**Background**

Laboratories and small production lines still move 100 mm silicon wafers by hand between cassette, chuck, microscope and rinse bath. Fingers contaminate them, and ordinary tweezers reach into the devices. We need hand tweezers that carry one wafer by its rim, held like a pencil.

**Goals**

- Stand open at least 7.5 mm at the tips when relaxed.
- Close with no more than 3 N, and hold a level wafer with no more than 10 N, pinched at the middle of the grip.
- Touch the wafer only within 6.5 mm of its rim, on either side and without careful aim, and over no more than 14 mm across the tool.
- Touch no more than 25 mm² of the device side, and lie flat on the wafer within 0.5° at a pinch of 7 to 10 N.
- Get behind a wafer with a leading edge no thicker than 0.15 mm.

**Constraints**

- Wafer to SEMI M1: 100 mm across, 0.525 mm thick, about 10 g, wet or dry.
- Must take a wafer from a full cassette with a pitch of 4.76 mm.
- Length 110 to 140 mm; mass no more than 20 g.
- A full pinch of 70 N must not bend it for good.
- Cleanroom air at 15 to 30 °C, with brief visits to hotplates at 200 °C. The tips are dipped in deionised water, isopropanol and acetone. The whole tool is washed ultrasonically.
- It must lead static charge to the user's hand, shed no particles and hold no liquid.
- 8,000 a year, from a press shop that makes small hand tools. The shop has no rolling mill, and trues finished tools by hand, one at a time.

---

**What a level wafer asks of the tips**

Positions below are x, in mm from the tip. A 10 g wafer held level hangs its centre about 44 mm beyond the tool. The edge of the lower jaw is the fulcrum, and the upper jaw holds the rim down about 3.3 mm behind it. That takes 0.1 × 44.3 / 3.3 = 1.34 N. The wafer's own weight is small beside this lever effect, so the clamp force sizes the tool.

The other hard limit is the cassette. Between two wafers there is 4.76 − 0.525 = 4.235 mm.

**Choosing the layout**

| Choice | Option | At the brief's limits | Result |
|---|---|---|---|
| Joint | Pinned hinge and separate spring | 0.02 mm of play across an 8 mm hinge moves the tips 0.25 mm sideways; the pin rubs | Rejected |
| Joint | One strip folded at the heel | 0.1° of skew in the fold puts the tips 0.4 mm out of line | Rejected |
| Joint | Two sprung leaves, welded at the heel | A jig lines up the tips before welding | Chosen |
| Leaf | 0.8 mm thick throughout, 8 mm wide | Closes with about 2.8 N, but 1.4 N at the tip tilts each jaw about 1.8° | Rejected |
| Leaf | 1.9 mm throughout | About 40 N to close; 28 g a pair | Rejected |
| Leaf | Thin spring, thick arm, thin jaw | Bends almost only in the spring; 18 g | Chosen |
| Device side | Plain 12 mm plate | 12 × 3.1 = 37 mm² | Rejected |
| Device side | Four fingers, 1.65 mm wide | About 20 mm² | Chosen |

**A spring that cannot be overbent at its root**

Each spring is 0.55 mm thick, runs back from x = 96 and widens from about 8 mm. It is set outward by 3.3° in one curve of 250 mm radius, which gives 8.8 mm between the tips at rest.

Each jaw must travel 4.4 mm, a turn of 0.042 rad. With the pinch at x = 67 and the weld's edge near x = 113, F = 2 × 0.042 × 23,800 / (46² − 29²) = 1.6 N. Here 23,800 N·mm² is the spring's bending stiffness.

A harder pinch rolls the two curves flat on each other. Flat is as far as they go, and there the stress is 193,000 × 0.55 / (2 × 250) = 212 MPa. Annealed 316L may yield at 170 MPa, so the spring has to be cold worked.

The spring is over 14 times as wide as it is thick, which keeps the jaws from moving sideways.

**Arms that stay apart while the jaws clamp**

The arm is 1.9 mm thick at the grip. The neck is about 3.5 mm wide and 1.5 to 1.7 mm thick. Width and thickness fall together toward the neck, and the head widens as it thins, so bending stress stays near 12 to 16 MPa per newton on the wafer from x = 12 to 67.

Straight arms with these jaws would leave only 0.5 × 37 / 104 = 0.2 mm between the grips when shut, and the grips would soon touch. So each arm turns back by 1.1° at mid grip, which leaves 1.1 mm.

Past closing, the arm acts as a lever about the spring. Holding a level wafer takes 1.6 + 1.34 × 101 / 37 = 5.3 N. At 10 N the wafer gets up to 8.4 × 37 / 101 = 3.1 N, about twice what it needs.

Each grip has 39 cross grooves, 0.15 mm deep, at a pitch of 1.03 mm.

**Two steps that nest round the rim**

One leaf carries a plain paddle that goes behind the wafer. It steps outward by 2.5 mm, and the rim meets the step about 5.7 mm from the front edge. That is the depth stop. At 86°, a rim climbs it only if friction is below cot 86° = 0.07.

The other leaf steps inward by 3 mm and ends in the fingers. Its step is the deeper by 0.5 mm, so when the tool is shut empty the fingers meet the paddle before the heads touch. It also lies about 1 mm further forward, which leaves room for the rim between the steps. With 0.5 mm of metal on top, its shoulder stands about 3.5 mm above the held wafer, inside the 4.235 mm available.

Both jaws lean in by 0.6° at the tip. They meet the wafer tips first, and the pinch then springs them flat.

The paddle's leading edge is bevelled at 15° on its back, down to 0.1 mm. The wafer side stays flat.

**Thickness by coining**

| Piece | Material | Process | What it asks of the shape |
|---|---|---|---|
| Both leaves | Stainless steel 316L | Crop from 10 × 2 mm annealed strip; coin cold in three blows with two anneals between; trim; bend the step; cut the tip | All thickness ramps on the outer face; bend radius of one thickness, 0.5 mm |
| Finger leaf | Same | Three slots cut with the tip | Slots 3.1 mm long, ending on the flat before the bend |
| Paddle leaf | Same | Leading bevel ground | A 0.1 mm land, no knife edge |
| Pair | Same | Tumble, polish the jaws, spot weld, dress, satin finish, passivate | Flat heel lap with room for two welds |

With no rolling mill, the taper has to be coined, and 16,000 leaves a year carry the dies. Milling it from the same annealed strip would leave the spring too weak. The last coining blow takes 20% off spring and jaw, which should raise the yield strength to 515 MPa. No anneal may follow it.

316L stands the water and solvents, conducts, and welds cleanly because it is low in carbon. It needs no coat that could flake. The strip is the only bought item.

**Assembly**

1. Degrease both leaves and lay the paddle leaf in the jig, grooves outward.
2. Lay the finger leaf on it, heels flush and fingers centred on the paddle.
3. Spot weld 3 and 11 mm from the heel's end, and dress flush. Two welds stop the leaves from swivelling.
4. Check the gap, and true the fingers by hand on a shim of wafer thickness.
5. Satin finish, passivate, wash, and lift a dummy wafer.

**Check against the brief**

| Target | Verdict |
|---|---|
| Open 7.5 mm or more | Met: 8.8 mm |
| Close with 3 N or less | Met: 1.6 N |
| Hold a level wafer with 10 N or less | Met: 5.3 N at mid grip |
| Contact within 6.5 mm of the rim | Met: 5.7 mm behind, about 5.5 mm in front |
| Contact 14 mm across or less | Met: 12 mm |
| Device side 25 mm² or less | Met: about 20 mm² |
| Flat within 0.5° at 7 to 10 N | To be tested; estimated at 0.2° |
| Leading edge 0.15 mm or less | Met: 0.1 mm |
| Full cassette | To be tested; about 0.6 mm to spare, which must cover both the fingers' lift off the wafer and any lean of the wafers |
| Length 110 to 140 mm | Met: 125 mm |
| Mass 20 g or less | Met: 18 g |
| 70 N without lasting bend | To be tested; the wafer should see 5 to 7 N, or about 110 MPa in the arms |
| Solvents, 200 °C, static | Met by bare steel throughout |
| No particles | To be tested; no coat and no pivot |
| Holds no liquid | Missed at the heel |
| 8,000 a year | To be tested; coining load and metal spread need a die try-out |

**Trade-offs I accept**

- The welded heel is a crevice. Only the jaws may be dipped, and the heel must be dried well after washing. Before release the leaves must be parted there and given another stop against overbending, unless the buyer accepts a heel that needs drying after every wash. The model doesn't have this change yet: it still shows the leaves lying flat together at the heel, with no other stop.
- In a cassette the fingers must go in close to the wafer, no more than about 0.6 mm off its face.
- A pinch at the back of the grip has a shorter lever and needs more force.
- A very hard pinch moves the load from the fingers' flats to the polished bend behind them, and may open the tips by about 2°.
- The bend at the foot of the paddle's step has a radius of 0.5 mm, nearly the wafer's thickness. A rim pushed in hard can ride up about 0.2 mm before it meets the steep face.
- Each 9 g leaf takes 21 g of strip.

design.py (build123d, millimetres) builds the pieces and their assembly, and ends with product, the parts list, where each made piece names the folder of its shop programs. Its other words: bodies: what moves as one, the first standing still; joins: how the copies of a body hold; joints: a tree, each at 0 in the pose drawn; stops: copies that meet at the end of a range; order: each copy with the way it comes from, and how far; show: about six seconds of the product at work; stands: false if it is held, hung or bolted down; flexes: a piece that bends as the hinge; carries: the load of its use; yearly: how many are made in a year; spec: the ratings, loads, sizes and flows of such a product.

FILE: design.py
"""Tweezers for 100 mm wafers: two sprung leaves, welded at the heel."""
from math import copysign, degrees, radians, tan

from build123d import *


# A leaf lies along x from its tip, y across; z points outward from the inner face of its heel.
MATERIAL = "stainless steel 316L"
COLD_WORK, YIELD_MPA = 0.2, 515  # the last coining blow makes spring and jaw quarter-hard
LENGTH = 125
HEAD_W, HEAD_X = 12, 9.5
HEEL_R = 5
HEEL_X = LENGTH - HEEL_R
TRIM = 1  # flash round the outline, cut off

# The edge at flare, neck, grip, waist and heel: x, half width, blend radius.
EDGE = [(14, 2, 12), (26, 1.6, 100), (66, 4.3, 200), (92, 3.9, 200), (118, HEEL_R, 60)]

GRIP_X, GRIP_L = 67, 39
GROOVES, GROOVE_R, GROOVE_DEPTH = 39, 0.3, 0.15

# Each spring is set outward in one long curve about the root; 1.6 N on the grips shuts the jaws.
# A harder pinch rolls the curves flat on each other, which holds their stress to about 220 MPa.
ROOT_X, SET, SET_R = 104, 3.3, 250
BOW, BOW_R = 1.1, 100  # the arm turns back at mid grip, so that the grips stay apart on a clamped wafer

# The outer face at head, neck, grip (front, middle, back) and spring: x, thickness, blend radius.
JAW_T, NECK_T, GRIP_T, SPRING_T = 0.5, 1.6, 1.9, 0.55
GRIP_FROM, GRIP_TO, SPRING_X = 46, 88, 96
BACK = [(HEAD_X, JAW_T, 20), (21, NECK_T, 100), (GRIP_FROM, GRIP_T, 50), (GRIP_X, GRIP_T, BOW_R + GRIP_T),
        (GRIP_TO, GRIP_T, 10), (SPRING_X, SPRING_T, 20)]

# The steps: x, height, angle.
FINGER_STEP = (4.7, -3, 75)  # inward; shut on a wafer, its shoulder clears the next one in the cassette by 0.6
PADDLE_STEP = (5.7, 2.5, 86)  # outward, and too steep for a wet wafer's rim to climb
BEND_R = 0.5
TOE = 0.6  # each jaw leans in at its tip, and springs flat on the wafer at the working pinch of 7 to 10 N
JAW_SLOPE = SET - BOW - TOE
CORNER_R, OUTER_FINGER_R = 0.3, 0.8
BEVEL, LAND = 15, 0.1  # leading edge, ground on the back of the paddle

FINGERS, FINGER_W, FINGER_L = 4, 1.65, 3.1  # the slots end square, on the flat before the bend
FINGER_PITCH = (HEAD_W - FINGER_W) / (FINGERS - 1)

WAFER_D, WAFER_NEWTONS = 100, 0.1  # SEMI M1 wafer, 0.525 thick, at a pitch of 4.76 in its cassette


def arm(x, z):
    """A point of the straight leaf in side view, after the bow and the set have turned it."""
    middle, root = Vector(GRIP_X, 0), Vector(ROOT_X, 0)
    bowed = middle + (Vector(x, z) - middle).rotate(Axis.Z, BOW if x < GRIP_X else 0)
    return root + (bowed - root).rotate(Axis.Z, -SET)


def jaw(step_x, height, angle):
    """Tip, foot and knee of a jaw on its inner and on its outer face, and the inner face's bend radii."""
    foot = step_x - abs(height) / tan(radians(angle))
    shift = copysign(JAW_T * tan(radians(angle / 2)), height)
    tip = height - (foot + TRIM) * tan(radians(TOE))
    inner = [arm(-TRIM, tip), arm(foot, height), arm(step_x, 0)]
    outer = [arm(-TRIM, tip + JAW_T), arm(foot + shift, height + JAW_T), arm(step_x + shift, JAW_T)]
    return inner, outer, sorted([BEND_R, BEND_R + JAW_T], reverse=height < 0)


def wafer_face(step):
    """The polished face of a jaw: origin at the tip, x toward the heel, z into the metal."""
    foot = jaw(*step)[0][1]
    return Plane(Pos(0, 0, foot.Y + foot.X * tan(radians(JAW_SLOPE))) * Rot(0, JAW_SLOPE, 0))


def bevel_face():
    """The back of the paddle's leading edge; z points out of the metal."""
    return Plane(wafer_face(PADDLE_STEP).location * Pos(0, 0, LAND) * Rot(0, -BEVEL, 0))


def side_view(inner_jaw, outer_jaw, bends, end=LENGTH + TRIM):
    """The section along a leaf, with its grooves, running past both ends."""
    with BuildSketch() as side:
        with BuildLine():
            inner = FilletPolyline(*inner_jaw, arm(GRIP_X, 0), (ROOT_X, 0), (end, 0),
                                   radius=[*bends, BOW_R, SET_R + SPRING_T])
            outer = FilletPolyline(*outer_jaw, *[arm(x, t) for x, t, _ in BACK], (ROOT_X, SPRING_T), (end, SPRING_T),
                                   radius=[*bends[::-1], *[r for _, _, r in BACK], SET_R])
            Line(inner @ 0, outer @ 0)
            Line(inner @ 1, outer @ 1)
        make_face()
        with Locations([arm(GRIP_X + GRIP_L * (i / (GROOVES - 1) - 0.5), GRIP_T + GROOVE_R - GROOVE_DEPTH)
                        for i in range(GROOVES)]):
            Circle(GROOVE_R, mode=Mode.SUBTRACT)
    return side.sketch


def plan_view(slotted):
    """The outline of a leaf, plain at the tip or slotted into fingers."""
    with BuildSketch() as plan:
        with BuildLine():
            FilletPolyline((0, 0), (0, HEAD_W / 2), (HEAD_X, HEAD_W / 2), radius=OUTER_FINGER_R if slotted else CORNER_R)
            FilletPolyline((HEAD_X, HEAD_W / 2), *[(x, y) for x, y, _ in EDGE], (HEEL_X, HEEL_R),
                           radius=[r for _, _, r in EDGE])
            CenterArc((HEEL_X, 0), HEEL_R, 0, 90)
            mirror(about=Plane.XZ)
        make_face()
        if slotted:
            with GridLocations(0, FINGER_PITCH, 1, FINGERS - 1):
                RectangleRounded(2 * FINGER_L, FINGER_PITCH - FINGER_W, CORNER_R, mode=Mode.SUBTRACT)
            fillet(plan.vertices().group_by(Axis.X)[0].sort_by(Axis.Y)[1:-1], CORNER_R)
    return plan.sketch


def leaf(step, slotted):
    """The formed section, cut to its outline."""
    side, plan = side_view(*jaw(*step)), plan_view(slotted)
    with BuildPart() as part:
        extrude(Plane.XZ * side, amount=HEAD_W, both=True)
        extrude(plan, amount=HEAD_W, both=True, mode=Mode.INTERSECT)
    return part.part


def make_finger_leaf():
    return leaf(FINGER_STEP, slotted=True)


def make_paddle_leaf():
    formed = leaf(PADDLE_STEP, slotted=False)
    with BuildPart() as part:
        add(formed)
        split(bisect_by=bevel_face(), keep=Keep.BOTTOM)
    return part.part


if __name__ == "__main__":
    assembly = Compound(children=[
        Location((0, 0, HEAD_W / 2), (-90, 0, 0)) * make_paddle_leaf(),  # Paddle leaf-1
        Location((0, 0, HEAD_W / 2), (90, 0, 0)) * make_finger_leaf(),  # Finger leaf-1
    ])

GAP = wafer_face(PADDLE_STEP).origin.Z + wafer_face(FINGER_STEP).origin.Z
SHUT = round(degrees(GAP / ROOT_X), 2)  # the swing of both arms together until the jaws meet
SEAT = wafer_face(PADDLE_STEP).from_local_coords((FINGER_L, 0))
LEAVES = ["Finger leaf-1", "Paddle leaf-1"]

product = {
    "name": "Wafer tweezers",
    "yearly": 8000,
    "pieces": {
        "Paddle leaf": {"folder": "paddle_leaf", "material": MATERIAL, "finish": "satin stainless steel"},
        "Finger leaf": {"folder": "finger_leaf", "material": MATERIAL, "finish": "satin stainless steel"},
    },
    "bodies": {"paddle": ["Paddle leaf-1"], "fingers": ["Finger leaf-1"]},
    "joins": [[*LEAVES, "weld"]],  # two spot welds, 3 and 11 from the end of the heel, dressed flush
    "joints": [{"name": "squeeze", "type": "hinge", "on": "paddle", "moves": "fingers", "flexes": "Finger leaf-1",
                "at": [ROOT_X, 0, HEAD_W / 2], "axis": [0, 0, -1], "range": [0, SHUT]}],
    "stops": [{"joint": "squeeze", "at": SHUT, "between": LEAVES}],
    # After welding, gap and fingers are trued by hand, pinched on a shim of wafer thickness
    "order": [{"put": ["Paddle leaf-1"]}, {"put": ["Finger leaf-1"], "from": [0, -1, 0], "travel": 15}],
    "show": [{"move": {"squeeze": angle}, "seconds": 1.5} for angle in (SHUT, 0, SHUT, 0)],
    "carries": [{"on": LEAVES, "newtons": WAFER_NEWTONS}],
    "stands": False,
    "spec": {
        "size": [LENGTH, None, HEAD_W], "grams": 18, "wafer": WAFER_D, "range_c": [15, 200],
        # The paddle takes only the wafer's rim, and the fingers press on it from the other side
        "mates": [["Paddle leaf-1", f"wafer {WAFER_D}", [SEAT.X, SEAT.Z, HEAD_W / 2], [-tan(radians(JAW_SLOPE)), -1, 0]]],
        "wetted": LEAVES, "meets": ["DI water", "isopropanol", "acetone"],
        "work": [{"drive": "squeeze", "by": "finger", "out": "squeeze", "travel": SHUT}],  # the jaws close by GAP
        "loads": [{"joint": "squeeze", "newtons": 70}],  # a full pinch; 10 N holds a level wafer twice over
    },
}
